**Kick-off memo: wired remote tracked planetary rover**

Our retail customers want a space toy for children of six and over. It is a tracked planetary rover, driven from a hand controller on a cable. The crew must be visible in the cabin, a radar dish must turn while the rover drives, and lamps front and rear must switch on and off. We plan 50,000 a year.

Targets:

- **Box:** the rover goes complete into 290 x 180 x 140 mm. The controller stays within 90 x 45 x 30 mm.
- **Mass:** at most 1.1 kg with batteries.
- **Supply:** two 3R12 flat batteries, 9 V in all, about 6 W with everything on. Each is 62 mm wide, 22 mm thick and 63 to 67 mm high over its strips. We want an hour of play from a fresh pair, and a battery change without tools.
- **Driving:** forward, reverse, stop, and a turn to either side. Speed 0.07 to 0.15 m/s, up a 20 degree ramp and over an 8 mm door sill.
- **Radar:** 10 to 30 turns a minute.
- **Cable:** at least 0.8 m.
- **Abuse:** a child's hand leans on the rover or pushes a control with 30 N. The rover is driven against walls and held back while running, and it is lifted by the cabin. None of this may break or overheat it.
- **Surroundings:** indoor floors, carpet and dust.
- **Rules:** EN 71 and EN 62115.
- **Cost:** EUR 16 at the factory gate, without batteries.

We are an ordinary toy works with a toolroom, presses, moulding and casting machines, paint and plating lines, and assembly benches. Firms nearby supply extrusions, wire and rubber goods, machined and sintered parts, vacuum forming, electronics, textiles and print.

Please come back with a layout, the drive figures, and a verdict on each target.

## Design

**Two flat batteries decide the hull**

The batteries are the largest things I can't change, so I place them first. Side by side across the hull they need 124 mm, and I have about 95 mm between the walls once the tracks are outside. Stacked they are 44 mm high, and the hull is 35 mm deep inside. So they lie flat, one behind the other, and fill the front and middle. The motors and gears go behind them, under a raised rear body that also carries the radar and the lamps.

The belly is 10 mm off the floor for the 8 mm sill. The end wheels stand higher than the road wheels, so the track meets the sill on a slope.

A hand leaning with 30 N on the rear body's edge, 73 mm from the middle, puts 30 x 139.5/133 = 31.5 N on one track. With half the rover's weight, about 36 N can land on one wheel. The free wheels turn on steel rods that run right through the hull. Of these the front one is the worst, when its wheel stands on something: at the track's outer edge 36 N acts 30.7 mm outside the wall, and 36 x 30.7 / 2.65 = 417 MPa would bend a 3 mm rod (2.65 mm³). Drawn low-carbon wire yields above about 300 MPa. So the front rod is 3.5 mm (4.21 mm³) and sees about 260 MPa; its wheels' bores, slots and tension blocks suit it. A road wheel's tread ends 19.2 mm outside the wall. There a 2.5 mm rod would see 450 MPa and a 3 mm rod sees 260 MPa, so the road wheels have 3 mm.

**Sixty to one, and a track that may slip**

On the ramp the rover needs 9 N x sin 20° = 3.1 N, plus whatever the rubber bands absorb. I choose small 4.5 V brushed motors. Behind 1.7 ohm of battery, fuse, thermal cut-out and cable, each gives 1.2 mN·m at about 4,300 rpm and 0.38 A. Three stages of 10:30, 10:40 and 10:50 teeth make 60:1. At an assumed 65% efficiency that is 1.2 x 60 x 0.65 = 47 mN·m per side, or 3.7 N on a 25 mm drive wheel and 7.5 N for both. The speed is 72 rpm, or 0.09 m/s. With 30:1 the pair would pull only 3.7 N, which leaves 0.6 N for the bands, so I keep the third stage.

The first stage is a crown gear, so both motors can lie lengthwise beside each other.

A toothed track would never slip, but a child holding the rover would then stall the motors through the gears. That is 163 mN·m, or 13.1 N at the tread. I use smooth drums and a stretched natural rubber band instead. I estimate that each band slips at 7.5 N, between one side's rated pull and its stall; this needs a test. Two screws in the bow pull the front axle forward to set the tension. If the band does grip, a thermal cut-out glued on each motor's can is there to open, at a temperature that has to be found by test.

The gearbox could be a zinc casting with machined bores. The outer bush of the drive axle sees 107 N, which on 8 x 0.8 mm of sheet is 17 MPa, so a casting buys nothing. Cost decides for three pressings of 0.8 mm galvanised steel, held together by their own folded tabs. Brass shafts run greased in pierced holes. Only the drive axles get sintered bushes.

Each half axle has to go in from outside, after the gearbox is in the hull. It therefore slips through its bushes, and its sintered gear drives it by a 3 mm square. A clip holds it.

For the radar I put a worm on the left side's second shaft, turning a 20-tooth wheel: 72 x 5/20 = 18 rpm. The radar's shaft hangs in the rear body and drops into a funnelled square socket in that wheel, so the body lifts off without touching the gears.

**One lever, two buttons, five wires**

Two levers would steer better. Each needs a housing 25.5 mm across, though, and two abreast make 51 mm against the 45 mm allowed. One lever sets forward, stop or reverse, and a button for each side breaks that side's motor, so the rover turns toward it. A slider works the lamps.

The batteries are in series and their junction is the common return of both motors. The lever gives plus to one motor and minus to the other, and the mirrored crown gears make both tracks run the same way. Reversing then takes one switched wire per motor, and the return never leaves the rover. The cable needs five cores: plus, minus, left, right and lamps. Stamped bronze wipers and leaves on a circuit board replace bought switches, again for cost.

Each searchlight is in series with a tail lamp across 9 V, and the two pairs take 0.3 A.

**What 50,000 a year asks of the shapes**

This volume pays for moulds and press tools. The hull (2 mm wall), rear body (1.7 mm) and wheels are impact polystyrene, with draft on their walls. Slides form the hull's axle holes. The dome and canopy are clear polystyrene, 1.3 mm thick. The lever is ABS, because it takes the hardest pushes. The crown gears, second gears and worm are acetal, the worm wheel is nylon and the motor pinions are brass. Axles are headed from wire, and their ends step down to 2.7 mm so that one hub cap fits all ten.

The deck is 0.4 mm steel, drawn to a tray. Its skirt and rear edge are rolled under, because fingers go there. The aerials are spring wire, and their end beads are moulded over a headed tip so that they don't pull off.

**Putting it together and opening it again**

The gearbox is built on the bench, lowered into the hull and held by four screws from below. Then come the half axles, wheels and caps. A junction board over the gears takes the leads of cable, batteries, motors and lamps on plugs. The rear body follows, then tracks, batteries and cabin. The cable is clamped at both ends.

For new batteries, one knurled nut under the nose is loosened by hand. The cabin slides forward clear of the rear body and lifts away. The contacts have 5 mm of spring travel, for batteries of 63 to 67 mm. Front bulbs are reached by prying off the lens; tail bulbs need the rear body's four screws out.

**Verdicts**

- **Box:** met. The rover is 261 x 163 x 125 mm over nose tab, hub caps and dome, for 290 x 180 x 140 mm. The controller is 81 x 40 x 25 mm, for 90 x 45 x 30 mm.
- **Mass:** met on estimate. I budget 850 g; the pieces add up to nearer 930 g, and 1.1 kg is allowed.
- **Supply:** met at the rated load. 0.38 A for a motor and 0.3 A for lamps make 0.68 A, or 6.1 W at 9 V, where about 6 W was asked.
- **An hour of play:** to be tested. 2 Ah / 0.68 A is 2.9 h on paper, but zinc-carbon cells give less at this drain.
- **Battery change without tools:** met. A child can open the nut too, so it must be checked against EN 62115.
- **Driving functions:** forward, reverse and stop are met. Turning on carpet is to be tested, because one motor then has to swing the whole rover. It cannot spin on the spot.
- **Speed:** 0.09 m/s at rated load, met by calculation. The lamps' 0.3 A costs 0.36 V in the battery's 1.2 ohm, which leaves 63 rpm or 0.08 m/s, still within 0.07 to 0.15 m/s. The ramp is to be tested, because the bands' drag is unknown.
- **Sill:** to be tested. The belly clears it by 2 mm, but the pull left for climbing depends on the bands' drag.
- **Radar:** speed met, 18 rpm and a little more on the level, or 16 rpm with the lamps on, for 10 to 30 rpm. Turning while the rover drives is missed in left turns, because the radar stops with the left track. Would you accept a radar that rests in left turns? If not, it needs its own drive before release, at the cost of a third motor and gears, and that motor's draw on top of the 6.1 W must be checked.
- **Cable:** met, about 0.9 m for at least 0.8 m.
- **Crew and lamps:** met. Three figures sit under the clear canopy, and the slider switches the lamps front and rear.
- **Leaning hand:** met by calculation for the axles, with the load at the middle of the track's width, and for the free wheels' rods at its outer edge too, with about 260 MPa against 300 MPa. The half axles are weakest where their square ends. With the load at the middle, 36 x 36 x 12/18.2 = 855 N·mm on 3.3 mm³ is 260 MPa there; at the outer edge it would be 350 MPa, too much. The hull's wall, 0.2 mm off the axle, then takes a share. That share has to be worked out before release, and if it is too small, axle and square must be thicker. A load at that edge, the rear body with its lamps, the clear dome and canopy, and 30 N on the hand controls are to be tested.
- **Blocked or held back:** to be tested. A resettable fuse for each motor would hold 0.4 A against 0.38 A rated, and open at 0.8 A against the 0.87 A of a motor stalled behind it. Both margins are thin, in a warm room and with a tired battery. Below 4.5 x 0.8 / 0.87 = 4.1 V, or once its winding is hot, a stalled motor would no longer be sure to open its fuse. So each motor has a thermal cut-out instead, at some cost. It feels the can and not the winding, and its temperature has to be found by test.
- **Lifting by the cabin:** to be tested. About 9 N hangs on four staked lugs.
- **Carpet and dust:** to be tested. The gears lie inside hull and rear body, but nothing seals the axle holes.
- **EN 71 and EN 62115:** to be tested.
- **Cost:** not costed, so EUR 16 isn't shown; parts, tools and bench time have to be added up before release. The folded gearbox, headed axles, common hub cap and home-made switches serve it.

Two more weak spots stay open. Each motor has its own battery, so a tired one makes the rover pull to one side; 9 V motors across both would cure that, with more cores in the cable. And one dead bulb puts out both lamps on its side; 9 V bulbs in parallel would not. Do you want either change?

The model doesn't have a drive of the radar's own; where its motor and gears would go has still to be worked out.

design.py (build123d, millimetres) builds the pieces and their assembly, and ends with product, the parts list, where each made piece names the folder of its shop programs. Its other words: bodies: what moves as one, the first standing still; joins: how the copies of a body hold; joints: a tree, each at 0 in the pose drawn; stops: copies that meet at the end of a range; couples: gears, screws, belts and cables; followers: pushed along until they touch; rolls: how it runs on the floor; springs: their two ends; cables: drawn only; order: each copy with the way it comes from, and how far; show: about six seconds of the product at work; along: threaded on before the wire is fixed; bends: pressed aside as the other moves; yearly: how many are made in a year; spec: the ratings, loads, sizes and flows of such a product; drives: what moves each axis. Part 1 of 4:

FILE: design.py
"""Planetokhod: a tracked planetary rover toy with a hand controller on a cable. x forward, y to the left, z up."""

import functools
import math

from build123d import *


SIDES = (1, -1)  # left, right
DRAFT = 1  # degrees, on moulded walls
RIB_DRAFT, PILOT_DRAFT = 0.6, 0.75
PRESS = 0.1  # of a plastic hub on a knurled land. The crests rise 0.15 over the land, which is therefore a step under every bearing that it passes
LIGHT_PRESS = 0.025  # of a smooth seat
GLUE_GAP = 0.1
PLAY = 0.2  # of a moulded running fit

# Screws: ISO 7049 pan head tapping screws, (thread, length)
BIG_SCREW, LONG_SCREW, FRAME_SCREW, SMALL_SCREW = (2.9, 9.5), (2.9, 13), (2.9, 6.5), (2.2, 6.5)
BIG_PILOT, BIG_CLEAR, BIG_BOSS = 2.3, 3.2, 6
SMALL_PILOT, SMALL_CLEAR, SMALL_BOSS = 1.75, 2.4, 4.6

# Running gear
AXLE_D, IDLER_AXLE_D, DRIVE_AXLE_D = 3, 3.5, 4
CAP_PIN_D, AXLE_COLLAR, AXLE_COLLAR_Y = 2.7, (4.4, 0.9), 48.1  # every axle is stepped down for its caps; a road axle's collar stops on the left wall
TRACK_WEB, TRACK_RIB, TRACK_RIBS = 1.8, 0.7, 86
TRACK_IN, TRACK_WIDTH = 53.5, 26
# The band, of 70 Shore A, is drawn just taut: so far into the end wheels, it is 1% short and pulls 2.7 N. The screws in the bow then draw the idler axle
# forward until it is 2% short (2.5 mm; 4.5 for the longest band). It then pulls 5.4 N and slips at 7.5 N, twice the rated pull and less than the stall
TRACK_STRETCH = 0.9
TAKE_UP = (-1, 4.5)  # the idler axle's travel in its slots
TENSION_Y, TENSION_RISE = 40, 4.25  # of the screws, over the axle
BLOCK_NOSE, BLOCK_FORK, BLOCK_LONG = 1.9, 6.1, 11  # the blocks that they pull
ROAD_D, ROAD_WIDTH, ROAD_FACE_Y, ROAD_RIBS, ROAD_RECESS = 32, 15, 68, 12, 1.2
ROAD_PITCH = 54
ROAD_X = (-ROAD_PITCH, 0, ROAD_PITCH)
ROAD_Z = ROAD_D / 2 + TRACK_WEB + TRACK_RIB
END_D, END_FLANGE_D, END_RECESS = 25, 31, 2
END_FACE_Y = TRACK_IN + TRACK_WIDTH
DRIVE_X, IDLER_X, END_Z = -107, 105, 29
WHEEL_WALL, WHEEL_HUB_WALL, HUB_Y = 1.4, 1.6, 49.2  # the hubs reach to the hull
WHEEL_SEAT, WHEEL_LIP = 8, 1  # a drive wheel is pressed on until its lip meets the axle's shoulder
HUB_CAP_D, HUB_CAP_HIGH, HUB_CAP_EDGE, HUB_CAP_BOSS, HUB_CAP_SINK, HUB_CAP_GRIP = 12.5, 3.6, 2, 6, 3, 5
END_PLAY = 0.3
ROAD_CAP_Y, END_CAP_Y = ROAD_FACE_Y - ROAD_RECESS + END_PLAY, END_FACE_Y - END_RECESS + END_PLAY
ROAD_ROD, IDLER_ROD = (2 * (y - HUB_CAP_SINK + HUB_CAP_GRIP) for y in (ROAD_CAP_Y, END_CAP_Y))

# Hull
HULL_REAR, HULL_FRONT, HULL_HALF, HULL_BOTTOM, HULL_TOP = -129, 114, 49.3, 10, 47
HULL_WALL, HULL_CORNER, HULL_DRAFT, HULL_EDGE = 2, 5, 1.5, 1
STERN_RUN, STERN_RISE, BOW_RUN, BOW_RISE = 14, 11, 54, 13  # the belly between the slopes is flat
RIB = 1.2
TOWERS = [(x, side * 38.5, top) for x, top in ((-116, 57), (-62, 64)) for side in SIDES]  # they carry the rear body
TOWER_D, TOWER_BORE, TOWER_SEAT = 8.8, 6, 1.6
SHELF_Z, SHELF_T, SHELF_FLOOR, SHELF_HALF, SHELF_END, STUD_X, STUD_LENGTH = 41.8, 3.4, 1.8, 10, 125.5, 120.5, 10  # under the deck's nose
SHELF_RAMP, FORK_FLARE = 1.2, 2  # they lead the cabin's fork home
TENSION_SEAT_X = HULL_FRONT - 0.5
STUD_D, STUD_AF, STUD_HEAD = 3, 5.5, 2  # ISO 4017 M3
NUT_D, NUT_HIGH, NUT_COLLAR = 12, 6.9, (6, 3.9)  # DIN 466 M3, with its wide face on the tab
CABLE_D, CABLE_Z, LEAD_D = 4.4, 44.6, 1.1
CLAMP_X, CLAMP_SPAN, CLAMP_WIDTH, CLAMP_THICK, CLAMP_HUMP, CLAMP_SQUEEZE = -122, 11, 5, 2, 3.4, 0.6  # the cable's grip

# Junction board: it roofs the gears, and every lead is plugged into it
JUNCTION_X, JUNCTION_Z, JUNCTION_LONG, JUNCTION_HALF, JUNCTION_T = -96, 51, 28, 41.5, 1.6
JUNCTION_OUTLINE = [(JUNCTION_X + way * JUNCTION_LONG / 2, side * JUNCTION_HALF) for way, side in ((-1, -1), (1, -1), (1, 1), (-1, 1))]
JUNCTION_TOP = JUNCTION_Z + JUNCTION_T
JUNCTION_SCREWS = [(JUNCTION_X, side * 37.5) for side in SIDES]
SOCKETS = {  # poles, places
    "Cable": (5, [(JUNCTION_X - 9, 0)]), "Battery": (3, [(JUNCTION_X, 15)]), "Lamp": (4, [(JUNCTION_X + 8, 0)]),
    "Motor": (2, [(JUNCTION_X, side * 27) for side in SIDES])
}
PH_PITCH, PH_END, PH_SIDES, PH_HIGH, PH_MATED, PH_WALL, PH_FLOOR, PH_PIN, PH_TAIL, PH_HOLE = 2, 1.95, (-1.7, 2.8), 6, 8, 0.5, 1.2, 0.5, 3.4, 0.75  # JST PH

# Rear body
BODY_Z, BODY_WALL = 48, 1.7
BODY_ROWS = [  # x at the lower edge, lean of the section, half width, shoulder y, crest y, crest z, valley y, valley z, crown z
    (-131, 13, 66, 63, 56.5, 85.5, 38, 59.5, 59.5),
    (-130.4, 13, 69, 64.5, 56.5, 86.6, 39, 60, 62),
    (-129, 13, 71, 66, 57, 87.5, 41, 62, 66),
    (-126, 12, 72.5, 67, 57.5, 88, 42, 65.5, 72),
    (-121, 10, 73, 67, 57.5, 88, 43, 69.5, 77.5),
    (-111, 7, 73, 67, 57.5, 87, 43, 73.5, 82),
    (-95, 3, 72, 66.5, 57, 84.5, 44, 76, 83),
    (-75, 0, 71, 65.5, 57, 81.5, 45, 76.5, 83),
    (-55, -3, 70, 64.5, 56, 78.5, 46, 75.5, 83),
    (-42, -6, 69, 63.5, 55, 76, 46, 74.5, 82),
    (-36, -7, 66.5, 61.5, 53, 75, 45, 74.5, 80.5),
    (-32, -7, 62, 57.5, 49, 74, 42, 74, 79.5),
    (-30, -7, 55, 51.5, 44, 72.5, 38, 73, 78.5),
]
BODY_REAR, REAR_LEAN = BODY_ROWS[0][:2]
SHOULDER_DROP = 7
BUMPER_OUT, BUMPER_HIGH, BUMPER_HALF, BUMPER_CORNER = 1.5, 4.5, 74, 9
PLATFORM_Z, PLATFORM_R, PLATFORM_FOOT_R, PLATFORM_FOOT_Z = 84, 32, 37, 77
ARCH_GAP = 0.5
LEAD_CLIPS, CLIP_Z, CLIP_SLIT = [(-98, 30), (-70, 56)], 63, (1, 4)  # forks under the roof keep the lamp leads off gears and tracks

# Dome and radar
DOME_R, DOME_HIGH, DOME_WALL, DOME_RIM, DOME_RIM_HIGH = 30, 40.5, 1.3, 1.5, 1.5
DOME_LUGS = (90, 210, 330)
LUG_WIDTH, LUG_BARB, LUG_NOSE = 5, 0.65, 2
DISH_HUB_Z, DISH_HUB_D, DISH_HUB_HIGH, DISH_GRIP = 87, 7, 7, 5.5
DISH_ARM, DISH_ARM_WIDTH, DISH_ARM_THICK = 18, 5, 3.5
DISH_FOOT, DISH_R, DISH_SPAN, DISH_HIGH, DISH_TIP, DISH_THICK = 9, 27, 43, 17, 5, 1.8
RADAR_BOSS_D, RADAR_BOSS_Z = 5, 74  # the shaft hangs in this boss under the roof, and comes off with the rear body
RADAR_HEADING = 20

# Searchlights and tail lamps
LAMP_X, LAMP_Y, LAMP_Z = -26.5, 56, 90
LAMP_R, LAMP_LONG, LAMP_WALL, LAMP_SEAT_R, LAMP_SEAT_DEEP = 14, 30.5, 1.6, 12.8, 3.1
STEM_BACK, STEM_D, STEM_BORE, STEM_LONG, STEM_FLAT, STEM_COLLAR = 14, 7, 3.6, 6, 3, 9
STEM_SEAT_Z = 76.5  # the stems stand in sockets
LENS_SKIRT, LENS_LIP, LENS_CROWN, LENS_WALL, LENS_RINGS = 2, 1.5, 3.2, 1.3, (3, 6, 9)
LENS_BEAD, LENS_NIB, LENS_NOTCH = 0.24, 4, (4, 0.7)  # three nibs in a groove as deep as the shell strips off its core, and a notch to pry under the lip
REFLECTOR_KEY, REFLECTOR_KEY_R = 1.2, 12  # two ribs in the shell keep the reflector from turning with the bulb
REFLECTOR_WALL, REFLECTOR_DEEP, REFLECTOR_THROAT, REFLECTOR_NECK = 1, 11.5, 2.3, 3.2
E10_D, E10_GLOBE, E10_LONG, E10_HOLDER_D, E10_HOLDER_LONG, E10_BACK = 9.5, 11, 22, 11, 9, 21.5  # IEC 60061 E10
TAIL_Y, TAIL_Z, TAIL_LONG, TAIL_WIDE, TAIL_HIGH, TAIL_WALL, TAIL_LEDGE = 56.5, 71, 25, 9, 4.5, 1.1, 1
E5_D, E5_GLOBE, E5_LONG, E5_HOLDER_D, E5_HOLDER_LONG = 5.3, 5.8, 15, 6.6, 7  # IEC 60061 E5.5
TAIL_BULB_X, TAIL_BULB_Z, TAIL_BRACKET, TAIL_BRACKET_UP = -106, 72, 7, 4

# Deck and cabin
TIN, TIN_R, DECK_T = 0.3, 0.3, 0.4
DECK_Z = HULL_TOP + DECK_T
DECK_REAR, DECK_NOSE, DECK_HALF, DECK_CORNER, DECK_BOW = -43.5, 128, 50.7, 9, 3
SKIRT_DEEP, SKIRT_R, SKIRT_START = 3.4, 2, -25
HEM_R, HEM_LEG, HEM_HALF = 0.2, 1.2, 46  # the skirt is rolled inward, and the rear edge under, between the hull's walls
CABIN_TRAVEL = 170  # until it is off the hull
TAB_WIDTH, TAB_FOLD, TAB_SLOT = 3, 2, (1, 3.6)  # folded under the deck
NOSE_HALF, NOSE_START, NOSE_RETURN, NOSE_T, NOSE_R, NOSE_FOLD, NOSE_TABS = 10.5, 103, 115.5, 0.5, 1, 1.6, (-6, 6)
CANOPY_REAR, CANOPY_NOSE, CANOPY_HALF, CANOPY_HIGH, CANOPY_WALL = -41.5, 123, 45.5, 29.6, 1.3
CANOPY_ROWS = [  # height, half width, nose x, length of the nose's curve
    (0, CANOPY_HALF, CANOPY_NOSE, 22),
    (6, 45, 121, 24),
    (12, 44, 116.5, 28),
    (18, 41.5, 107.5, 32),
    (23, 37.5, 95, 36),
    (26.5, 32, 81, 36),
    (28.7, 24.5, 67, 32),
    (CANOPY_HIGH, 14, 56, 22),
]
CANOPY_LUGS = [(x, side * (CANOPY_HALF - CANOPY_WALL / 2)) for x in (-35, 68) for side in SIDES]
CANOPY_LUG, CANOPY_HEAD = (LUG_WIDTH, 1.2), (6.4, 2.6, 0.8)  # the lugs are staked hot under the deck
SPRUE_X, SPRUE_D, SPRUE_HIGH, SPRUE_DISH, SPRUE_STUB = 46, 10, 1, (7.4, 0.5), 3.5
WALL_X, WALL_TABS = -39.6, (-30, 0, 30)
WIDE_CONSOLE = dict(rear=12, front=36, half=35, splay=0.5, low=11, high=13.3, tabs=(-24, 24))
FRONT_CONSOLE = dict(rear=80, front=98.5, half=16.5, splay=3, low=11.5, high=13, tabs=(-9, 9))
SEATS = [(68.5, 0), (0.5, 17.5), (0.5, -17.5)]
STOOL_D, STOOL_HIGH, STOOL_WALL, STOOL_PEG, STOOL_PEG_HIGH = 14, 5.5, 1.2, 3, 5
CREW_HIGH, CREW_HEAD, CREW_HIP, CREW_CHEST = 20.5, 6, 9, 7.6
CONE_X, CONE_Y, CONE_Z, CONE_TILT, CONE_PAD, CONE_PAD_T = 88.5, 40.2, 67.7, 45, 9, 2
CONE_LONG, CONE_BASE, CONE_TIP, CONE_STEPS, CONE_PEG, CONE_BORE, CONE_HEAD = 24, 11, 4, 5, 5, 3, (7, 0.9)
AERIAL_D, AERIAL_LEG, AERIAL_BEND, BEAD_D, BEAD_GRIP = 1, 38, 2, 4.6, 3
BEAD_AT = (-41, 54, 111)
AERIAL_KNEE = CONE_LONG + AERIAL_BEND + 0.5  # over the cone's seat
KINK_AT, KINK_ANGLE, KINK_LEG, CONE_HOLLOW, AERIAL_HEAD = 16.2, 30, 2, 11, (1.8, 0.6)  # the cone is moulded on a kink in the wire, the bead on its head

# Controller: its own x runs from the lever to the square end
REMOTE_AT, REMOTE_TURN = (74.5, -163), 57
CASE_END, CASE_R, CASE_HIGH, CASE_WALL, CASE_CORNER, CASE_EDGE = 61.5, 19.8, 13, 1.5, 2.5, 1
CEILING = CASE_HIGH - CASE_WALL
TURRET_D, TURRET_TOP, WINDOW_SILL = 25.5, 18.4, 13.6
COVER_D, COVER_THICK, COVER_BOSS, COVER_HIGH = 28, 1.4, (9, 6), 4
LEVER_DISC, LEVER_Z, LEVER_REACH, LEVER_WIDTH, LEVER_THICK, LEVER_SWING, LEVER_SET = 21.5, 14, 21.5, 5, 3.4, 35, 25
BUTTON_X, BUTTON_Y, BUTTON_D, BUTTON_PROUD, BUTTON_TRAVEL = 33, 12, 4.5, 1.5, 1.2
COLLAR_FOOT, COLLAR_TOP, COLLAR_HIGH = 10.4, 8.4, 4.5
SLIDER_X, SLIDER_TRAVEL, SLIDER_PLATE, SLIDER_RIDGE, SLIDER_ARCH, SLIDER_RIBS = 48, 4, (18, 7.5, 1.5), (12.5, 3.6, 3.4), 20, 7
# Inside the controller
BOARD_Z, BOARD_T, BOARD_REAR, BOARD_FRONT, BOARD_HALF = 5.5, 1, -11.6, 59, 17.5
BOARD_TOP = BOARD_Z + BOARD_T
BOARD_EDGE = [(BOARD_REAR, 12), (-3.5, BOARD_HALF), (BOARD_FRONT - 1.5, BOARD_HALF), (BOARD_FRONT, BOARD_HALF - 1.5)]  # its left half
BOARD_SCREWS = [(54, 12.5), (54, -12.5)]
BOARD_RIB, STAY_T, STAY_Y, STAY_LONG = 10, 0.8, 16.5, 4  # the board lies on a rib of the base, and stays in the case back it against the hand's grip
BOARD_STAYS = [((BUTTON_X, 0), BOARD_RIB), *(((0, side * STAY_Y), STAY_LONG) for side in SIDES)]  # place, length: over that rib, and beside the pivot
PIVOT_D, PIVOT_SEAT, POST_D, POST_BORE, POST_SEAT = 6, 8, 7.2, 4.8, 1.2
REMOTE_CABLE_Z, REMOTE_CLAMP_X = 4.5, -14.4
FLANGE_D, FLANGE_T, GUIDE_D, PIN_D = 5.8, 1.2, 3, 1.8
FLANGE_Z = CASE_HIGH + COLLAR_HIGH - CASE_WALL - FLANGE_T
SPRING_D, SPRING_WIRE, SPRING_COILS, SPRING_FREE = 4.6, 0.45, 6, 11
SPRING_FITTED = FLANGE_Z - BOARD_TOP
LEAF_T, LEAF_R, LEAF_WIDTH, LEAF_RIVET_X, LEAF_CONTACT_X, LEAF_DROP, RIVET_D = 0.2, 0.4, 6.2, 16, 37.5, 1.1, 2
PIN_GAP, LEAF_FREE = 0.4, 6  # the pin's idle travel; degrees by which the leaf is bent further than it sits
SLIDER_STEM, SLIDER_WIPER_X = (9, 2), 1.5
WIPER_T, WIPER_PEG, WIPER_WIDTH, WIPER_REACH, WIPER_X, WIPER_PRESS = 0.15, 1.6, 4, 7.4, 6.2, 0.55
LEVER_OFF = 12  # degrees each side of the middle in which the motors stand
WIPER_Z = CEILING - 0.1
LEAD_PADS = [(24, y) for y in (0, -3, 6, -6, 3)]  # plus, minus, left motor, right motor, lamps
# Detents: each ball is pressed by 3.4 N. The lever's two drop into the board at stop, forward and reverse (65 N mm); the slider's throws its cam to either end (4 N)
BALL_D, BALL_BORE, BALL_TUBE, DETENT_R, DETENT_HOLE = 3, 3.15, 5.2, 6.6, 2
DETENT_D, DETENT_WIRE, DETENT_COILS, DETENT_FREE, DETENT_FITTED = 2.9, 0.35, 8, 9, 6
BALL_PERCH = math.sqrt((BALL_D / 2) ** 2 - (DETENT_D / 2 - DETENT_WIRE) ** 2)  # from the spring's end to the ball's centre
LEVER_BALL_Z = BOARD_TOP + math.sqrt(BALL_D ** 2 - DETENT_HOLE ** 2) / 2
CAM_X, CAM_WIDTH, CAM_SLOPE, TUBE_FLOOR = -2.5, 3.8, 30, 1
SLIDER_BALL_X, SLIDER_BALL_Z = SLIDER_X + CAM_X - SLIDER_TRAVEL / 2, TUBE_FLOOR + DETENT_FITTED + BALL_PERCH
CAM_Z = SLIDER_BALL_Z + (BALL_D - SLIDER_TRAVEL * math.sin(math.radians(CAM_SLOPE))) / 2 / math.cos(math.radians(CAM_SLOPE))


def tan(degrees):
    return math.tan(math.radians(degrees))


def polar(radius, degrees):
    return radius * math.cos(math.radians(degrees)), radius * math.sin(math.radians(degrees))


def turned(*corners):
    """A body of revolution about Z through (radius, z) corners."""
    with BuildPart() as body:
        with BuildSketch(Plane.XZ):
            Polygon(*corners, align=None)
        revolve(axis=Axis.Z)
    return body.part


def post(d, tip, root, at=(0, 0), draft=RIB_DRAFT):
    """A round boss or core pin along Z: d across at its tip, growing by its draft toward its root."""
    return Pos(*at) * turned((0, tip), (d / 2, tip), (d / 2 + abs(root - tip) * tan(draft), root), (0, root))


def pilot(d, floor, mouth, at=(0, 0)):
    """The cored hole for a tapping screw: d across where the thread grips."""
    return post(d - 2 * (abs(mouth - floor) - 3) * tan(PILOT_DRAFT), floor, mouth, at, PILOT_DRAFT)


def rib(length, thick, tip, root, at=(0, 0), turn=0, draft=RIB_DRAFT):
    """A moulded rib along X, length by thick at its tip, growing by its draft toward its root."""
    with BuildPart() as blade:
        for z in (tip, root):
            grown = 2 * abs(z - tip) * tan(draft)
            with BuildSketch(Plane.XY.offset(z)), Locations(at):
                Rectangle(length + grown, thick + grown, rotation=turn)
        loft(ruled=True)
    return blade.part


def even(rows, count):
    """Rows at even steps on curves that pass through the given ones without overshooting them."""
    steps = [math.dist(a, b) for a, b in zip(rows, rows[1:])]
    rates = [[(v - u) / h for u, v in zip(a, b)] for a, b, h in zip(rows, rows[1:], steps)]
    slopes = [rates[0], *([2 * p * q / (p + q) if p * q > 0 else 0 for p, q in zip(a, b)] for a, b in zip(rates, rates[1:])), rates[-1]]
    out = []
    for i in range(count):
        s, k = i * sum(steps) / (count - 1), 0
        while k < len(steps) - 1 and s > steps[k]:
            s, k = s - steps[k], k + 1
        t, h = s / steps[k], steps[k]
        out.append([
            (1 + 2 * t) * (1 - t) ** 2 * a + t * (1 - t) ** 2 * h * p + t * t * (3 - 2 * t) * b + t * t * (t - 1) * h * q
            for a, b, p, q in zip(rows[k], rows[k + 1], slopes[k], slopes[k + 1])
        ])
    return out


def bend(edge, width, angle, thick, radius):
    """A bend in sheet, and the plane on which the flange goes on. edge: x leaves the sheet, which lies from z = 0 to thick; a positive angle folds toward z."""
    pivot = edge.from_local_coords((0, 0, thick + radius if angle > 0 else -radius))
    axis = Axis(pivot, edge.y_dir * (-1 if angle > 0 else 1))
    section = Face(Wire.make_polygon([edge.from_local_coords((0, y * width / 2, z)) for y, z in ((-1, 0), (1, 0), (1, thick), (-1, thick))]))
    origin, x, z = (v.rotate(Axis((0, 0, 0), axis.direction), abs(angle)) for v in (edge.origin - pivot, edge.x_dir, edge.z_dir))
    return Solid.revolve(section, abs(angle), axis), Plane(pivot + origin, x, z)


def along(plane, x, y=0):
    return Plane(plane.from_local_coords((x, y, 0)), plane.x_dir, plane.z_dir)


def strip(edge, width, thick, radius, *legs):
    """Sheet that leaves an edge in legs of (bend angle, flat length)."""
    solids = []
    for angle, length in legs:
        if angle:
            corner, edge = bend(edge, width, angle, thick, radius)
            solids.append(corner)
        solids.append(Solid.make_box(length, width, thick, along(edge, 0, -width / 2)))
        edge = along(edge, length)
    return solids


def tab(edge, through, way, folded, thick=TIN, radius=TIN_R, width=TAB_WIDTH, fold=TAB_FOLD):
    """A tab that passes a slot in sheet `through` thick, and is then folded flat behind it."""
    if folded:
        return strip(edge, width, thick, radius, (0, through - radius), (90 * way, fold)) if through > radius else strip(
            along(edge, through - radius), width, thick, radius, (90 * way, fold)
        )
    return strip(edge, width, thick, radius, (0, through - radius + (radius + thick / 2) * math.pi / 2 + fold))


def lug(thick, through, barb=LUG_BARB):
    """A snap lug under a rim: it hangs from z = 0, its outer face on x = 0, and its barb points to +x."""
    with BuildPart() as hook:
        with BuildSketch(Plane.XZ):
            Polygon(
                (-thick, 0), (-thick + 0.1, -through - LUG_NOSE), (-0.3, -through - LUG_NOSE), (barb, -through - 0.4), (barb, -through), (0, -through), (0, 0),
                align=None
            )
        extrude(amount=LUG_WIDTH / 2, both=True)
    return hook.part


# Gearbox
MODULE, PINION_TEETH, CROWN_TEETH, SECOND_TEETH, OUTPUT_TEETH = 0.5, 10, 30, 40, 50
SHIFT, BACKLASH, MESH_GAP = 0.3, 0.04, 0.05
WORM_MODULE, WORM_D, WORM_LONG, WORM_TURNS, WORM_TEETH, WORM_BACKLASH = 1, 10, 12, 3, 20, 0.2
SHAFT_D, SHAFT_PLAY, METAL_PRESS, LEAD_IN = 2, 0.1, 0.02, 0.3
# A shaft's pilot slips through its gear into the bridge before the knurl bites; its head stops on the gear, and is the journal in the frame
SHAFT_PILOT, SHAFT_HEAD, WORM_LAND, GEAR_SEAT_Y, WORM_SEAT = 1.8, 2.6, 1.6, (21, 26), 5
SECOND_X = DRIVE_X + MODULE * (PINION_TEETH + OUTPUT_TEETH) / 2 + MESH_GAP
CROWN_RISE = 53  # degrees, from the second shaft
CROWN_X, CROWN_Z = (a + b for a, b in zip((SECOND_X, END_Z), polar(MODULE * (PINION_TEETH + SECOND_TEETH) / 2 + MESH_GAP, CROWN_RISE)))
RADAR_X = SECOND_X + (WORM_D + WORM_MODULE * WORM_TEETH) / 2 + MESH_GAP
FRAME_T, FRAME_R, FRAME_Z, FRAME_TOP, FRAME_COLLAR = 0.8, 0.8, 14.2, 45, 0.8
FRAME_REAR, FRAME_SHOULDER, FRAME_KNEE = -114, -90, 34
FRAME_SCREWS = [(x, side * 22) for x in (-97, -79) for side in SIDES]
HULL_WELLS = TOWERS + [(x, y, FRAME_Z) for x, y in FRAME_SCREWS]  # every screw head lies sunk in the belly
CHEEK_Y, BRIDGE_Y, BRIDGE_FRONT, BRIDGE_TABS, BRIDGE_TONGUE = 30.5, 12, -74.2, (-107, -84), (1.6, 12)
FRAME_TAB, FRAME_TAB_R, FRAME_SLOT, CHEEK_TABS = 4, 0.4, (4.1, 1.3), (19, 28)  # a slot locates its tab on the side away from the fold
MOTOR_X, MOTOR_Y, PLATE_HALF, PLATE_TOP = -71.5, 18.5, 34, 47
PLATE_X = MOTOR_X - FRAME_T
CRADLE_HIGH, CRADLE_LONG, WHEEL_WINDOW = 11, 20, (23, 6)
MOTOR_D, MOTOR_LONG, MOTOR_CAP, MOTOR_BOSS, MOTOR_SHAFT, MOTOR_TABS, MOTOR_SCREW_Y = 23.8, 26.9, 5, 8, 10, 3.5, 8.5  # size 260
MOTOR_SCREW, MOTOR_TAB_Y = (2, 3), 8
MOTOR_PINION_X, MOTOR_PINION_LONG = -74.5, 5
CUTOUT, CUTOUT_TAG, CUTOUT_X, CUTOUT_RISE = (12, 6.5, 3.5), 2.5, -60, 50  # the thermal cut-out on each can, so many degrees up its outer side
BUSH, OUTER_BUSH, BUSH_LONG = (AXLE_D, 6, 9, 1.5), (DRIVE_AXLE_D, 8, 12, 2), 4  # ISO 2795: bore H7, outside s7, flange, its thickness
BUSH_PLAY, SQUARE_PLAY, AXLE_SQUARE, OUTPUT_PILOT = 0.06, 0.2, 3, 4  # the half axle slips through bushes and gear, which drives it by a square
HULL_BACKING = DRIVE_AXLE_D + 0.3  # the hole in the hull's wall takes a blow on the wheel before the axle yields
ECLIP_GROOVE, ECLIP_SLOT, ECLIP_D, ECLIP_T = 2.3, 0.65, 6, 0.6  # DIN 6799
ECLIP_LAND = 2.85  # the axle's tip, in which the groove is rolled
GEAR_Y = BRIDGE_Y + FRAME_T + 0.35  # where the gears' hubs begin; the crowns' thrust is outward, so most of the end play lies here
GEAR_LONG = CHEEK_Y - 0.15 - GEAR_Y
OUTPUT_Y, OUTPUT_LONG = GEAR_Y + BUSH[-1], GEAR_LONG - BUSH[-1] - OUTER_BUSH[-1]
GEAR_FACE, SECOND_WHEEL_Y, GEAR_HUB, SECOND_HUB, OUTPUT_HUB = 3, 24.5, 4.4, 6.6, 7.6
SECOND_PINION = (1.5, 6.5)  # from and to, along the hub
CROWN_TIP, CROWN_ROOT, CROWN_DISC, CROWN_RING = 2.25, 3.3, 1.5, (7.5, 8.7)  # tip and root: from the motor's axis
CROWN_TOOTH = ((0.46, 1.2), (0.32, 1.5))  # tip and root thickness, at the ring's inner and outer edge
SHAFT_END_Y, LAY_SHAFT_Y, HALF_AXLE_Y, ECLIP_Y = 32, 7, 8, 9.5  # where the heads end, and where lay shafts, half axles and their grooves begin
SPINDLE_HUB, SPINDLE_NECK, SPINDLE_STEM, SPINDLE_TOP = 6.4, 5.3, 3.6, FRAME_TOP + 1  # the worm wheel runs on its own pivots
RADAR_ROD, RADAR_SQUARE, RADAR_FOOT_Z, FUNNEL_DEEP = 3, 2.2, 30.5, 2.5  # and the radar's shaft stands in its square socket

# Batteries and their contacts
BATTERY = (62, 64, 22)  # IEC 60086 3R12, 63 to 67 high over its folded strips; drawn at 67
BATTERY_STRIP, BATTERY_X, BATTERY_Y = 3, (4, 68), -34
BATTERY_Z = HULL_TOP - BATTERY[2] - 1.1  # just under the stools' staked heads
CONTACT_T, CONTACT_R, CONTACT_WIDTH = 0.3, 1.2, 6
CONTACT_PRESS, CONTACT_TRAVEL = 0.3, 5  # drawn so far into the strip; free, the nose stands 5 mm into it: 3.6 N on a battery of 67 mm, 0.8 N on one of 63
CONTACT_OFFSETS = (-21, 4.5)  # the short strip of a reversed battery, up to 19 mm long, meets no contact
CONTACT_Y, CONTACT_Z, CONTACT_TAG_Y, CONTACT_TAG = 41.5, 23, 45, 6
CONTACT_FOOT, CONTACT_DIP, CONTACT_FLOOR, CONTACT_TAIL = 2.2, 3.6, 0.5, (55, 6)
CONTACTS_X = [x + offset for x in BATTERY_X for offset in CONTACT_OFFSETS]
BAY_TOP, BAY_PLAY, BAY_RIBS = 38, 2, (-10, 16, 62, 78)
FUSE_D, FUSE_PITCH, FUSE_LEG, WIRE_D = 7.4, 5, 6, 0.5


# ---------------------------------------------------------------- rear body, dome, lamps


def body_section(x, lean, half, shoulder, crest_y, crest_z, valley_y, valley_z, crown_z, foot):
    """Across the rear body: up the side, over the fin, through the valley to the crown."""
    knee, fall = crest_z - SHOULDER_DROP, crest_y - valley_y
    slope = (half - shoulder) / (knee - BODY_Z)
    curves = [
        [(half + slope * (BODY_Z - foot), foot), (shoulder, knee)],
        [
            (shoulder, knee), (shoulder - slope * 0.65 * SHOULDER_DROP, knee + 0.65 * SHOULDER_DROP), (0.4 * crest_y + 0.6 * shoulder, crest_z),
            (crest_y, crest_z)
        ],
        [(crest_y, crest_z), (crest_y - 0.6 * fall, crest_z), (valley_y + 0.45 * fall, valley_z), (valley_y, valley_z)],
        [(valley_y, valley_z), (0.88 * valley_y, valley_z), (0.9 * valley_y, crown_z), (0, crown_z)],
    ]
    curves += [[(-y, z) for y, z in curve[::-1]] for curve in curves[::-1]]
    curves.append([curves[-1][-1], curves[0][0]])
    return Wire([Edge.make_bezier(*(Vector(x + (z - BODY_Z) * tan(lean), y, z) for y, z in curve)) for curve in curves])


@functools.cache
def body_form(inset=0.0):
    """The rear body's outer form, or the room `inset` inside it, which is open below."""
    rear, front = BODY_ROWS[0][0], BODY_ROWS[-1][0]
    sections = []
    for x, lean, half, shoulder, crest_y, crest_z, valley_y, valley_z, crown_z in even(BODY_ROWS, 30):
        x += inset * (rear + front - 2 * x) / (front - rear)
        sections.append(
            body_section(
                x, lean, half - inset, shoulder - inset, crest_y, crest_z - inset, valley_y + inset, valley_z - inset, crown_z - inset, BODY_Z - 1 - inset
            )
        )
    with BuildPart() as form:
        add(Solid.make_loft(sections))
        with Locations((RADAR_X, 0)):
            add(turned(
                (0, PLATFORM_Z - inset), (PLATFORM_R - inset / 2, PLATFORM_Z - inset), (PLATFORM_FOOT_R - inset / 2, PLATFORM_FOOT_Z - inset),
                (0, PLATFORM_FOOT_Z - inset)
            ))
    return form.part


def arch_outline(grow):
    """The canopy's cross-section on Plane.YZ, grown all round."""
    rise = [(half + grow * (1 - z / CANOPY_HIGH) ** 0.3, DECK_Z + z + grow * z / CANOPY_HIGH) for z, half, *_ in CANOPY_ROWS]
    with BuildSketch() as outline:
        with BuildLine():
            Spline(*rise)
            Line(rise[-1], (0, rise[-1][1]))
            mirror(about=Plane.YZ)
            Line(rise[0], (-rise[0][0], DECK_Z))
        make_face()
    return outline.sketch


def tail_plane(side):
    """On the fin's rear face, under the middle of the tail lens: x up the face, z out of it."""
    return Plane((BODY_REAR + (TAIL_Z - BODY_Z) * tan(REAR_LEAN), side * TAIL_Y, TAIL_Z), (tan(REAR_LEAN), 0, 1), (-1, 0, tan(REAR_LEAN)))


def tail_window(side, deep):
    """The slide that opens a tail lamp's window along x, up to `deep` behind the fin's face."""
    slant = BODY_WALL * tan(REAR_LEAN)
    with BuildPart() as slide:
        with BuildSketch(tail_plane(side).offset(-deep)), Locations((deep * tan(REAR_LEAN) - slant / 2, 0)):
            SlotOverall(TAIL_LONG - 2 * TAIL_LEDGE + slant, TAIL_WIDE - 2 * TAIL_LEDGE)
        extrude(amount=30, dir=(-1, 0, 0))
    return slide.part


def stem_outline(grow=0.0):
    """A searchlight's stem, with the flat that clocks it."""
    with BuildSketch() as outline:
        Circle(STEM_D / 2 + grow)
        with Locations((STEM_FLAT + grow, 0)):
            Rectangle(STEM_D, STEM_D, align=(Align.MIN, Align.CENTER), mode=Mode.SUBTRACT)
    return outline.sketch


def dome_slot_planes():
    return [Plane((RADAR_X + polar(DOME_R, a)[0], polar(DOME_R, a)[1], PLATFORM_Z), (*polar(1, a), 0), (0, 0, 1)) for a in DOME_LUGS]


@functools.cache
def make_rear_body():
    stems = [(LAMP_X - STEM_BACK, side * LAMP_Y) for side in SIDES]
    with BuildPart() as fittings:  # bosses that hang from the roof
        for x, y, top in TOWERS:
            add(post(BIG_BOSS, top, PLATFORM_Z, (x, y)))
        add(post(RADAR_BOSS_D, RADAR_BOSS_Z, PLATFORM_Z, (RADAR_X, 0)))
        for side in SIDES:
            add(post(SMALL_BOSS, TAIL_BULB_Z + TAIL_BRACKET_UP, LAMP_Z, (TAIL_BULB_X + TAIL_BRACKET, side * TAIL_Y)))
            for x, y in LEAD_CLIPS:
                add(rib(RIB, 4.6, CLIP_Z, LAMP_Z, (x, side * y)))
                add(rib(2 * RIB, CLIP_SLIT[0], CLIP_Z + CLIP_SLIT[1], CLIP_Z - 1, (x, side * y)), mode=Mode.SUBTRACT)
        add(body_form(BODY_WALL / 2), mode=Mode.INTERSECT)
    with BuildPart() as body:
        add(body_form())
        with BuildSketch(Plane.XY.offset(BODY_Z - 1)) as bumper:
            rear = BODY_REAR - BUMPER_OUT
            Polygon((rear, -BUMPER_HALF - 1), (rear + 22, 3 - BUMPER_HALF), (rear + 22, BUMPER_HALF - 3), (rear, BUMPER_HALF + 1), align=None)
            fillet(bumper.vertices().group_by(Axis.X)[0], BUMPER_CORNER)
        extrude(amount=BUMPER_HIGH + 1, taper=3)
        add(body_form(BODY_WALL), mode=Mode.SUBTRACT)
        split(bisect_by=Plane.XY.offset(BODY_Z))
        add(fittings.part)
        with BuildSketch(Plane.YZ.offset(WALL_X - 3)):
            add(arch_outline(ARCH_GAP))
        extrude(amount=20, mode=Mode.SUBTRACT)
        for at in stems:  # sockets of the searchlights
            add(post(STEM_D + 3, STEM_SEAT_Z - STEM_LONG, STEM_SEAT_Z - 2, at))
            add(post(STEM_D + 3, STEM_SEAT_Z, STEM_SEAT_Z - 2, at))
            add(post(STEM_D + 2.6, STEM_SEAT_Z, LAMP_Z, at, 45), mode=Mode.SUBTRACT)
        with BuildSketch(Plane.XY.offset(STEM_SEAT_Z)), Locations(*stems):
            add(stem_outline(GLUE_GAP / 2))
        extrude(amount=-STEM_LONG, mode=Mode.SUBTRACT)
        add([tail_window(side, BODY_WALL + 1.2) for side in SIDES], mode=Mode.SUBTRACT)
        with BuildSketch(*dome_slot_planes()), Locations((0.05, 0)):
            Rectangle(DOME_WALL + LUG_BARB + 0.3, LUG_WIDTH + PLAY, align=(Align.MAX, Align.CENTER))
        extrude(amount=-BODY_WALL - 0.5, mode=Mode.SUBTRACT)
        add(post(SHAFT_D + 1.5 * PLAY, PLATFORM_Z, RADAR_BOSS_Z, (RADAR_X, 0)), mode=Mode.SUBTRACT)
        for x, y, top in TOWERS:
            add(pilot(BIG_PILOT, top + BIG_SCREW[1] + 3, top, (x, y)), mode=Mode.SUBTRACT)
        for side in SIDES:
            add(
                pilot(
                    SMALL_PILOT, TAIL_BULB_Z + TAIL_BRACKET_UP + SMALL_SCREW[1] + 0.3, TAIL_BULB_Z + TAIL_BRACKET_UP,
                    (TAIL_BULB_X + TAIL_BRACKET, side * TAIL_Y)
                ),
                mode=Mode.SUBTRACT
            )
    return body.part


def dome_form(inset):
    r, top = DOME_R - inset, DOME_HIGH - inset
    waist = DOME_HIGH - DOME_R + 0.4
    with BuildPart() as form:
        with BuildSketch(Plane.XZ):
            with BuildLine():
                Polyline((0, top), (0, 0), (r, 0), (r - 0.4, waist))
                RadiusArc((r - 0.4, waist), (0, top), -(r - 0.4))
            make_face()
        revolve(axis=Axis.Z)
    return form.part


def make_dome():
    lugs = [Rot(0, 0, a) * Pos(DOME_R - 0.1, 0) for a in DOME_LUGS]
    with BuildPart() as dome:
        Cylinder(DOME_R + DOME_RIM, DOME_RIM_HIGH, align=(Align.CENTER, Align.CENTER, Align.MIN))
        fillet(dome.edges().sort_by(Axis.Z)[-1], 0.8)
        with Locations(*lugs):  # the rim is open over each barb
            Box(2 * DOME_RIM, LUG_WIDTH + 0.4, 3 * DOME_RIM_HIGH, align=(Align.MIN, Align.CENTER, Align.CENTER), mode=Mode.SUBTRACT)
        add(dome_form(0))
        add(dome_form(DOME_WALL), mode=Mode.SUBTRACT)
        with Locations(*lugs):
            add(lug(DOME_WALL - 0.2, BODY_WALL + PLAY))
    return dome.part


def make_radar_dish():
    """Its hub stands on z = 0, and the dish looks along +x."""
    centre, waist, top = DISH_R - DISH_ARM, DISH_FOOT + DISH_TIP, DISH_FOOT + DISH_HIGH
    wall = [(abs(z - waist) * tan(DRAFT), z) for z in (DISH_FOOT - 1, waist, top)]
    with BuildPart() as dish:
        with Locations((centre, 0)):
            add(turned(*((DISH_R - lean, z) for lean, z in wall), *((DISH_R - DISH_THICK + lean, z) for lean, z in wall[::-1])))
        with BuildSketch(Plane.YZ):
            with Locations((0, waist)):
                Ellipse(DISH_SPAN / 2, DISH_HIGH - DISH_TIP - 0.1)
                Rectangle(DISH_SPAN + 1, DISH_HIGH * 2, align=(Align.CENTER, Align.MAX), mode=Mode.SUBTRACT)
                SlotOverall(DISH_SPAN, 2 * DISH_TIP)
        extrude(amount=-DISH_R, mode=Mode.INTERSECT)
        add(post(DISH_HUB_D - 0.2, DISH_HUB_HIGH, 0))
        add(rib(DISH_ARM - 1, DISH_ARM_WIDTH, DISH_ARM_THICK, 0, (-DISH_ARM / 2, 0)))
        add(rib(2.6, DISH_ARM_WIDTH + 0.6, waist, 0, (-DISH_ARM + 1.1, 0)))
        add(post(SHAFT_D - PRESS, DISH_GRIP, 0, draft=0), mode=Mode.SUBTRACT)  # on the shaft's knurl
    return dish.part


def lamp_form(inset):
    with BuildPart() as form:
        with BuildSketch(Plane.XZ), Locations((0, 1.5)):
            Ellipse(LAMP_R - inset, LAMP_LONG + 1.5 - inset)
            with Locations((0, -1.5)):
                Rectangle(LAMP_R + 1, LAMP_LONG + 1, align=(Align.MIN, Align.MAX), mode=Mode.INTERSECT)
        revolve(axis=Axis.Z)
    return form.part


STEM_PLANE = Plane((STEM_SEAT_Z - LAMP_Z, 0, -STEM_BACK), (0, 0, 1), (-1, 0, 0))


def lens_bead(r):
    """The groove in the shell, and the lens's nibs in it, from the front backward."""
    return (r, 1.3 - LENS_SKIRT), (r + LENS_BEAD, 0.9 - LENS_SKIRT), (r, 0.1 - LENS_SKIRT)


def make_lamp_shell():
    """Its mouth lies on z = 0 and looks along +z; the stem points to -x."""
    with BuildPart() as shell:
        add(lamp_form(0))
        with BuildSketch(STEM_PLANE):
            Circle(STEM_COLLAR / 2)
        extrude(amount=-4)
        with BuildSketch(STEM_PLANE):
            add(stem_outline())
        extrude(amount=STEM_LONG)
        add(lamp_form(LAMP_WALL), mode=Mode.SUBTRACT)
        add(turned((0, 0), (LAMP_SEAT_R, 0), *lens_bead(LAMP_SEAT_R), (LAMP_SEAT_R, -LAMP_SEAT_DEEP), (0, -LAMP_SEAT_DEEP)), mode=Mode.SUBTRACT)
        keys = [rib(REFLECTOR_KEY, 1.4, -LENS_SKIRT - 0.15, -STEM_BACK, (0, side * (REFLECTOR_KEY_R + 0.7))) for side in SIDES]
        add([key & lamp_form(LAMP_WALL / 2) for key in keys])
        add(rib(2 * LAMP_WALL, LENS_NOTCH[0], -LENS_NOTCH[1], 0, (-LAMP_SEAT_R - 0.6, 0), draft=5), mode=Mode.SUBTRACT)
        with Locations(STEM_PLANE):
            add(post(STEM_BORE, -5, STEM_LONG), mode=Mode.SUBTRACT)
    return shell.part


def make_lamp_lens():
    """Its lip lies on the shell's mouth, at z = 0."""
    r, rim = LAMP_SEAT_R - PLAY / 2, LAMP_R - 0.6
    with BuildPart() as nib:
        with BuildSketch(Plane.XZ):
            front, crest, _ = lens_bead(LAMP_SEAT_R)
            Polygon((r - 0.3, 0), (LAMP_SEAT_R, 0), front, crest, (r - 0.1, -LENS_SKIRT), (r - 0.3, -LENS_SKIRT), align=None)
        revolve(axis=Axis.Z, revolution_arc=math.degrees(LENS_NIB / r))
    with BuildPart() as lens:
        with BuildSketch(Plane.XZ):
            with BuildLine():
                outer = TangentArc((0, LENS_CROWN), (rim, LENS_LIP), tangent=(1, 0))
                Line((0, LENS_CROWN), (0, LENS_CROWN - LENS_WALL))
                TangentArc((0, LENS_CROWN - LENS_WALL), (r - LENS_WALL, 0.5), tangent=(1, 0))
                Polyline((r - LENS_WALL, 0.5), (r - LENS_WALL, -LENS_SKIRT), (r, -LENS_SKIRT), (r, 0), (LAMP_R, 0), (LAMP_R - 0.1, LENS_LIP - 0.5), (rim, LENS_LIP))
            make_face()
            with Locations(*((ring, (outer @ (ring / rim)).Y - 0.5) for ring in LENS_RINGS)):
                Circle(0.9)
        revolve(axis=Axis.Z)
        with PolarLocations(0, 3, -math.degrees(LENS_NIB / r) / 2):
            add(nib.part)
    return lens.part


def make_reflector():
    """A bowl whose rim is trapped behind the lens; its neck takes the bulb holder."""
    rim, neck, top = LAMP_SEAT_R - 0.1, (E10_HOLDER_D + GLUE_GAP) / 2, -LENS_SKIRT - 0.1
    mouth, end = rim - 1.7, -REFLECTOR_DEEP - REFLECTOR_THROAT - REFLECTOR_NECK
    with BuildPart() as bowl:
        with BuildSketch(Plane.XZ):
            with BuildLine():
                ThreePointArc((mouth, top), (mouth - 1.6, -7.2), (neck + 0.6, -REFLECTOR_DEEP))
                Polyline(
                    (neck + 0.6, -REFLECTOR_DEEP), (neck, -REFLECTOR_DEEP - REFLECTOR_THROAT), (neck, end + 0.3), (neck + 0.3, end), (neck + 1.2, end),
                    (neck + 1.4, -REFLECTOR_DEEP - 0.8)
                )
                ThreePointArc((neck + 1.4, -REFLECTOR_DEEP - 0.8), (mouth - 1.6 + REFLECTOR_WALL, -7.5), (mouth + 0.9, -LAMP_SEAT_DEEP))
                Polyline((mouth + 0.9, -LAMP_SEAT_DEEP), (rim, -LAMP_SEAT_DEEP), (rim, top), (mouth, top))
            make_face()
        revolve(axis=Axis.Z)
        add([rib(REFLECTOR_KEY + PLAY, 2, top, -LAMP_SEAT_DEEP, (0, side * (REFLECTOR_KEY_R + 0.92))) for side in SIDES], mode=Mode.SUBTRACT)
    return bowl.part


def make_tail_lens():
    """It seats on z = 0, with a spigot in the fin's window."""
    with BuildPart() as lens:
        with BuildSketch():
            SlotOverall(TAIL_LONG, TAIL_WIDE)
        extrude(amount=TAIL_HIGH, taper=4)
        fillet(lens.edges().group_by(Axis.Z)[-1], 3.2)
        with BuildSketch():
            SlotOverall(TAIL_LONG - 2 * TAIL_LEDGE - 0.1, TAIL_WIDE - 2 * TAIL_LEDGE - 0.1)
        extrude(amount=-BODY_WALL)
        with BuildPart(mode=Mode.SUBTRACT) as room:
            with BuildSketch(Plane.XY.offset(-BODY_WALL)):
                SlotOverall(TAIL_LONG - 2 * (TAIL_LEDGE + TAIL_WALL), TAIL_WIDE - 2 * (TAIL_LEDGE + TAIL_WALL))
            extrude(amount=BODY_WALL + TAIL_HIGH - 1.5, taper=DRAFT)
            fillet(room.edges().group_by(Axis.Z)[-1], 1.6)
    return lens.part


# ---------------------------------------------------------------- cabin


def deck_outline(inset=0.0, rear=DECK_REAR):
    half, nose = DECK_HALF - inset, DECK_NOSE - inset
    bow = (DECK_HALF ** 2 + DECK_BOW ** 2) / (2 * DECK_BOW) - inset
    corner = nose - bow + math.sqrt(bow ** 2 - half ** 2)
    with BuildSketch() as outline:
        with BuildLine():
            Polyline((corner, half), (rear, half), (rear, -half), (corner, -half))
            ThreePointArc((corner, -half), (nose, 0), (corner, half))
        make_face()
        fillet(outline.vertices().group_by(Axis.X)[-1], DECK_CORNER - inset)
    return outline.sketch


def deck_form(inset, deep=2 * SKIRT_DEEP):
    """The shallow tray, upside down, that the deck is drawn to."""
    with BuildPart() as form:
        with BuildSketch(Plane.XY.offset(DECK_Z - inset)):
            add(deck_outline(inset, DECK_REAR - 10))
        extrude(amount=inset - deep)
        fillet(form.edges().group_by(Axis.Z)[-1].sort_by(Axis.X)[1:], SKIRT_R - inset)
    return form.part


def deck_slots():
    """Middle and size of each slot for a tab or lug."""
    tabs = [(WALL_X - TIN / 2, y) for y in WALL_TABS]
    tabs += [(x, y) for box in (WIDE_CONSOLE, FRONT_CONSOLE) for x in (box["rear"] + TIN / 2, box["front"] - TIN / 2) for y in box["tabs"]]
    slots = [(at, TAB_SLOT) for at in tabs] + [((NOSE_START + NOSE_T * 0.8, y), (TAB_SLOT[0] + NOSE_T, TAB_SLOT[1])) for y in NOSE_TABS]
    return slots + [(at, (CANOPY_LUG[0] + 2 * PLAY, CANOPY_LUG[1] + PLAY)) for at in CANOPY_LUGS]


def make_deck(hemmed=True):
    curl, flat = HEM_R + DECK_T, math.pi * (HEM_R + DECK_T / 2) + HEM_LEG
    deep, rear = SKIRT_DEEP - curl, DECK_REAR + curl
    hem = (180, HEM_LEG) if hemmed else (0, flat)
    with BuildPart() as deck:
        add(deck_form(0, deep if hemmed else deep + flat))
        add(deck_form(DECK_T), mode=Mode.SUBTRACT)
        with BuildSketch(Plane.XY.offset(DECK_Z)):
            with Locations((rear, 0)):
                Rectangle(20, 3 * DECK_HALF, align=(Align.MAX, Align.CENTER))
            for side in SIDES:  # behind the skirt the flat runs on under the rear body
                with Locations((SKIRT_START, side * DECK_HALF)):
                    Rectangle(40, 2 * SKIRT_R + 0.2, align=(Align.MAX, Align.CENTER))
            for at, size in deck_slots():
                with Locations(at):
                    Rectangle(*size)
            with Locations(*SEATS):
                Circle((STOOL_PEG + PLAY) / 2)
        extrude(amount=-2 * SKIRT_DEEP, mode=Mode.SUBTRACT)
        add(strip(Plane((rear, 0, DECK_Z), (-1, 0, 0), (0, 0, -1)), 2 * HEM_HALF, DECK_T, HEM_R, hem))
        if hemmed:
            with BuildSketch(Plane.YZ.offset(SKIRT_START)), Locations((DECK_HALF - curl, DECK_Z - deep)):
                Circle(curl)
                Circle(HEM_R, mode=Mode.SUBTRACT)
                Rectangle(3 * curl, 2 * curl, align=(Align.CENTER, Align.MIN), mode=Mode.SUBTRACT)
                with Locations((-curl, 0)):
                    Rectangle(DECK_T, HEM_LEG, align=(Align.MIN, Align.MIN))
            rim = deck_outline(0, SKIRT_START).moved(Pos(0, 0, DECK_Z - deep))
            sweep(path=Wire(rim.edges().sort_by(Axis.X)[1:]))
    return deck.part


def canopy_contour(z, half, nose, curve, rear):
    """The canopy's plan at one height: straight sides and a full, slightly bowed nose."""
    z += DECK_Z
    start = nose - curve
    edges = [Edge.make_line((rear, -half, z), (start, -half, z))]
    edges.append(Edge.make_bezier((start, -half, z), (nose - 0.08 * curve, -half, z), (nose, -0.97 * half, z), (nose, 0, z)))
    edges.append(Edge.make_bezier((nose, 0, z), (nose, 0.97 * half, z), (nose - 0.08 * curve, half, z), (start, half, z)))
    edges += [Edge.make_line((start, half, z), (rear, half, z)), Edge.make_line((rear, half, z), (rear, -half, z))]
    return Wire(edges)

@functools.cache
def canopy_form(inset=0.0):
    """The canopy's outer form, or the room `inset` inside it, which is open below and behind."""
    rows = even([(-3, CANOPY_HALF + 0.2, CANOPY_NOSE + 0.6, CANOPY_ROWS[0][3] - 1), *CANOPY_ROWS], 16)
    contours = []
    for k, (z, half, nose, curve) in enumerate(rows):
        before, after = rows[max(k - 1, 0)], rows[min(k + 1, len(rows) - 1)]
        rise, side, run = after[0] - before[0], before[1] - after[1], before[2] - after[2]
        drop = side / math.hypot(rise, side)
        back = (math.hypot(rise, run) - drop * run) / rise if drop < 0.95 else 0.5
        contours.append(
            canopy_contour(z - inset * drop, half - inset * rise / math.hypot(rise, side), nose - inset * back, curve - inset * back, CANOPY_REAR - inset)
        )
    return Solid.make_loft(contours)


def cone_plane(side):
    """Under an aerial's cone: z along the cone."""
    return Plane((CONE_X, side * CONE_Y, CONE_Z), (1, 0, 0), (0, side * tan(CONE_TILT), 1))


def upright_boss(seat, r):
    """A slanted round face, carried straight down with draft."""
    with BuildPart() as boss:
        for drop, grown in ((0, 0), (CONE_PAD, 0.6)):
            with BuildSketch(Plane(seat.origin - (0, 0, drop), seat.x_dir, seat.z_dir)):
                Circle(r + grown)
        loft()
    return boss.part


@functools.cache
def make_canopy(drilled=True, staked=True):
    boss = DECK_Z + CANOPY_HIGH + SPRUE_HIGH
    end = CANOPY_HEAD if staked else (*CANOPY_LUG, math.prod(CANOPY_HEAD) / math.prod(CANOPY_LUG))
    with BuildPart() as canopy:
        add(canopy_form())
        for seat in map(cone_plane, SIDES):  # hollow pads for the cones
            add([upright_boss(seat, CONE_BASE / 2 - 0.3), upright_boss(seat.offset(-CONE_PAD_T), CONE_BASE / 2 - 0.3)])
            with Locations(seat):
                add(post(CONE_BASE - 0.7, 0, -CONE_PAD_T, draft=0))
        add(post(SPRUE_D, boss, DECK_Z + CANOPY_HIGH - 1, (SPRUE_X, 0), 15))
        add(post(SPRUE_DISH[0], boss - SPRUE_DISH[1], boss, (SPRUE_X, 0), 45), mode=Mode.SUBTRACT)
        add(post(SPRUE_STUB, boss, boss - SPRUE_DISH[1], (SPRUE_X, 0), 15))
        add(canopy_form(CANOPY_WALL), mode=Mode.SUBTRACT)
        add([upright_boss(cone_plane(side).offset(-CONE_PAD_T), CONE_HEAD[0] / 2 + 0.3) for side in SIDES], mode=Mode.SUBTRACT)
        split(bisect_by=Plane.XY.offset(DECK_Z))
        with Locations((CANOPY_NOSE, 0, DECK_Z)):  # it bridges the nose tab
            Box(12, 2 * NOSE_HALF + 1, 2 * NOSE_T + 0.2, mode=Mode.SUBTRACT)
        with Locations(*((x, y, DECK_Z - DECK_T) for x, y in CANOPY_LUGS)):
            Box(*CANOPY_LUG, DECK_T, align=(Align.CENTER, Align.CENTER, Align.MIN))
            Box(*end, align=(Align.CENTER, Align.CENTER, Align.MAX))
        if drilled:
            with Locations(*map(cone_plane, SIDES)):
                Hole(CONE_PEG / 2, CONE_PAD_T + 0.5)
    return canopy.part


def hanging(x, y, inward):
    """The foot of an upright tin wall whose outer face lies at x: the plane's x points down, its z through the wall."""
    return Plane((x, y, DECK_Z), (0, 0, -1), (inward, 0, 0))


def make_cabin_wall(folded=True):
    """It stands inside the canopy, which covers its edge and is braced by it."""
    with BuildPart() as wall:
        with BuildSketch(Plane.YZ.offset(WALL_X)):
            add(arch_outline(-CANOPY_WALL - 0.3))
        extrude(amount=-TIN)
        for y in WALL_TABS:
            add(tab(hanging(WALL_X, y, -1), DECK_T, -1, folded))
    return wall.part


def console_top(rear, front, low, high, **_):
    """On a console's sloping top: z points into the box."""
    return Plane(((rear + front) / 2, 0, DECK_Z + (low + high) / 2), (front - rear, 0, high - low), (high - low, 0, rear - front))


def console(rear, front, half, splay, low, high, tabs, folded):
    """A tin box folded down from its sloping top, with tabs under its front and rear walls."""
    slope, lean = math.degrees(math.atan2(high - low, front - rear)), math.degrees(math.atan2(splay, high))
    top = console_top(rear, front, low, high)
    span = math.hypot(front - rear, high - low) / 2
    reach = {way: span - (TIN + TIN_R) * tan((90 + way * slope) / 2) for way in SIDES}
    inner, relief = half - TIN - TIN_R, 0.6
    with BuildPart() as box:
        with BuildSketch(top):
            Polygon((-reach[-1], -inner), (reach[1], -inner), (reach[1], inner), (-reach[-1], inner), align=None)
        extrude(amount=TIN)
        for way, x in ((1, front), (-1, rear)):
            corner, wall = bend(
                Plane(top.from_local_coords((way * reach[way], 0, 0)), top.x_dir * way, top.z_dir), 2 * (inner - relief), 90 + way * slope, TIN, TIN_R
            )
            add(corner)
            deep, wide = wall.origin.Z - DECK_Z, inner - relief
            with BuildSketch(wall):
                Polygon((0, -wide), (deep, -wide - splay), (deep, wide + splay), (0, wide), align=None)
            extrude(amount=TIN)
            for y in tabs:
                add(tab(hanging(x, y, -way), DECK_T, 1, folded))
        for way in SIDES:
            corner, wall = bend(Plane(top.from_local_coords((0, way * inner, 0)), top.y_dir * way, top.z_dir), 2 * (reach[1] - relief), 90 - lean, TIN, TIN_R)
            add(corner)
            heads = [along(wall, 0, end * (reach[1] - relief)).origin for end in SIDES]
            down = wall.x_dir - wall.y_dir * (wall.x_dir.X / wall.y_dir.X)
            feet = [head + down * ((DECK_Z + 0.1 - head.Z) / down.Z) for head in heads]
            with BuildSketch(wall):
                Polygon(*(tuple(wall.to_local_coords(p))[:2] for p in (*heads, *feet[::-1])), align=None)
            extrude(amount=TIN, dir=wall.z_dir)
    return box.part


def make_wide_console(folded=True):
    return console(**WIDE_CONSOLE, folded=folded)


def make_front_console(folded=True):
    return console(**FRONT_CONSOLE, folded=folded)


def make_nose_tab(folded=True):
    """The dark strip over the deck's nose: it runs back under the hull's shelf, where the nut clamps its fork."""
    start, turn = NOSE_START + NOSE_T + TIN_R, DECK_NOSE + 0.1 - NOSE_R
    with BuildPart() as clip:
        add(strip(
            Plane((start, 0, DECK_Z), (1, 0, 0), (0, 0, 1)), 2 * NOSE_HALF, NOSE_T, NOSE_R, (0, turn - start), (-90, DECK_Z - SHELF_Z - 2 * NOSE_R),
            (-90, turn - NOSE_RETURN)
        ))
        for y in NOSE_TABS:
            corner, down = bend(Plane((start, y, DECK_Z), (-1, 0, 0), (0, 0, 1)), TAB_WIDTH, -90, NOSE_T, TIN_R)
            add([corner, *tab(down, DECK_T + 0.3, -1, folded, NOSE_T, fold=NOSE_FOLD)])
        with BuildSketch(Plane.XY.offset(SHELF_Z)):
            SlotCenterPoint((NOSE_RETURN, 0), (STUD_X, 0), STUD_D + 0.4)
            mouth = STUD_D / 2 + 0.2 + FORK_FLARE
            Polygon((NOSE_RETURN, -mouth), (NOSE_RETURN + mouth, 0), (NOSE_RETURN, mouth), align=None)
        extrude(amount=-NOSE_T, mode=Mode.SUBTRACT)
    return clip.part


def staked_end(d, face, way, staked):
    """The end of a plastic peg beyond the sheet at `face`: its head as staked, or the same volume of plain peg."""
    head, high = 1.6 * d, 0.3 * d
    return post(head, face + way * high, face, draft=0) if staked else post(d, face + way * high * (head / d) ** 2, face, draft=0)


def make_stool(staked=True):
    top = STOOL_HIGH
    with BuildPart() as stool:
        add(post(STOOL_D - 0.4, top, 0, draft=2))
        fillet(stool.edges().sort_by(Axis.Z)[-1], 1.2)
        add(post(STOOL_D - 0.4 - 2 * STOOL_WALL, top - STOOL_WALL, 0, draft=2), mode=Mode.SUBTRACT)
        add(post(STOOL_PEG, -DECK_T, top - STOOL_WALL))
        add(post(STOOL_PEG, top + STOOL_PEG_HIGH, top, draft=0))
        chamfer(stool.edges().sort_by(Axis.Z)[-1], 0.4)
        add(staked_end(STOOL_PEG, -DECK_T, -1, staked))
    return stool.part
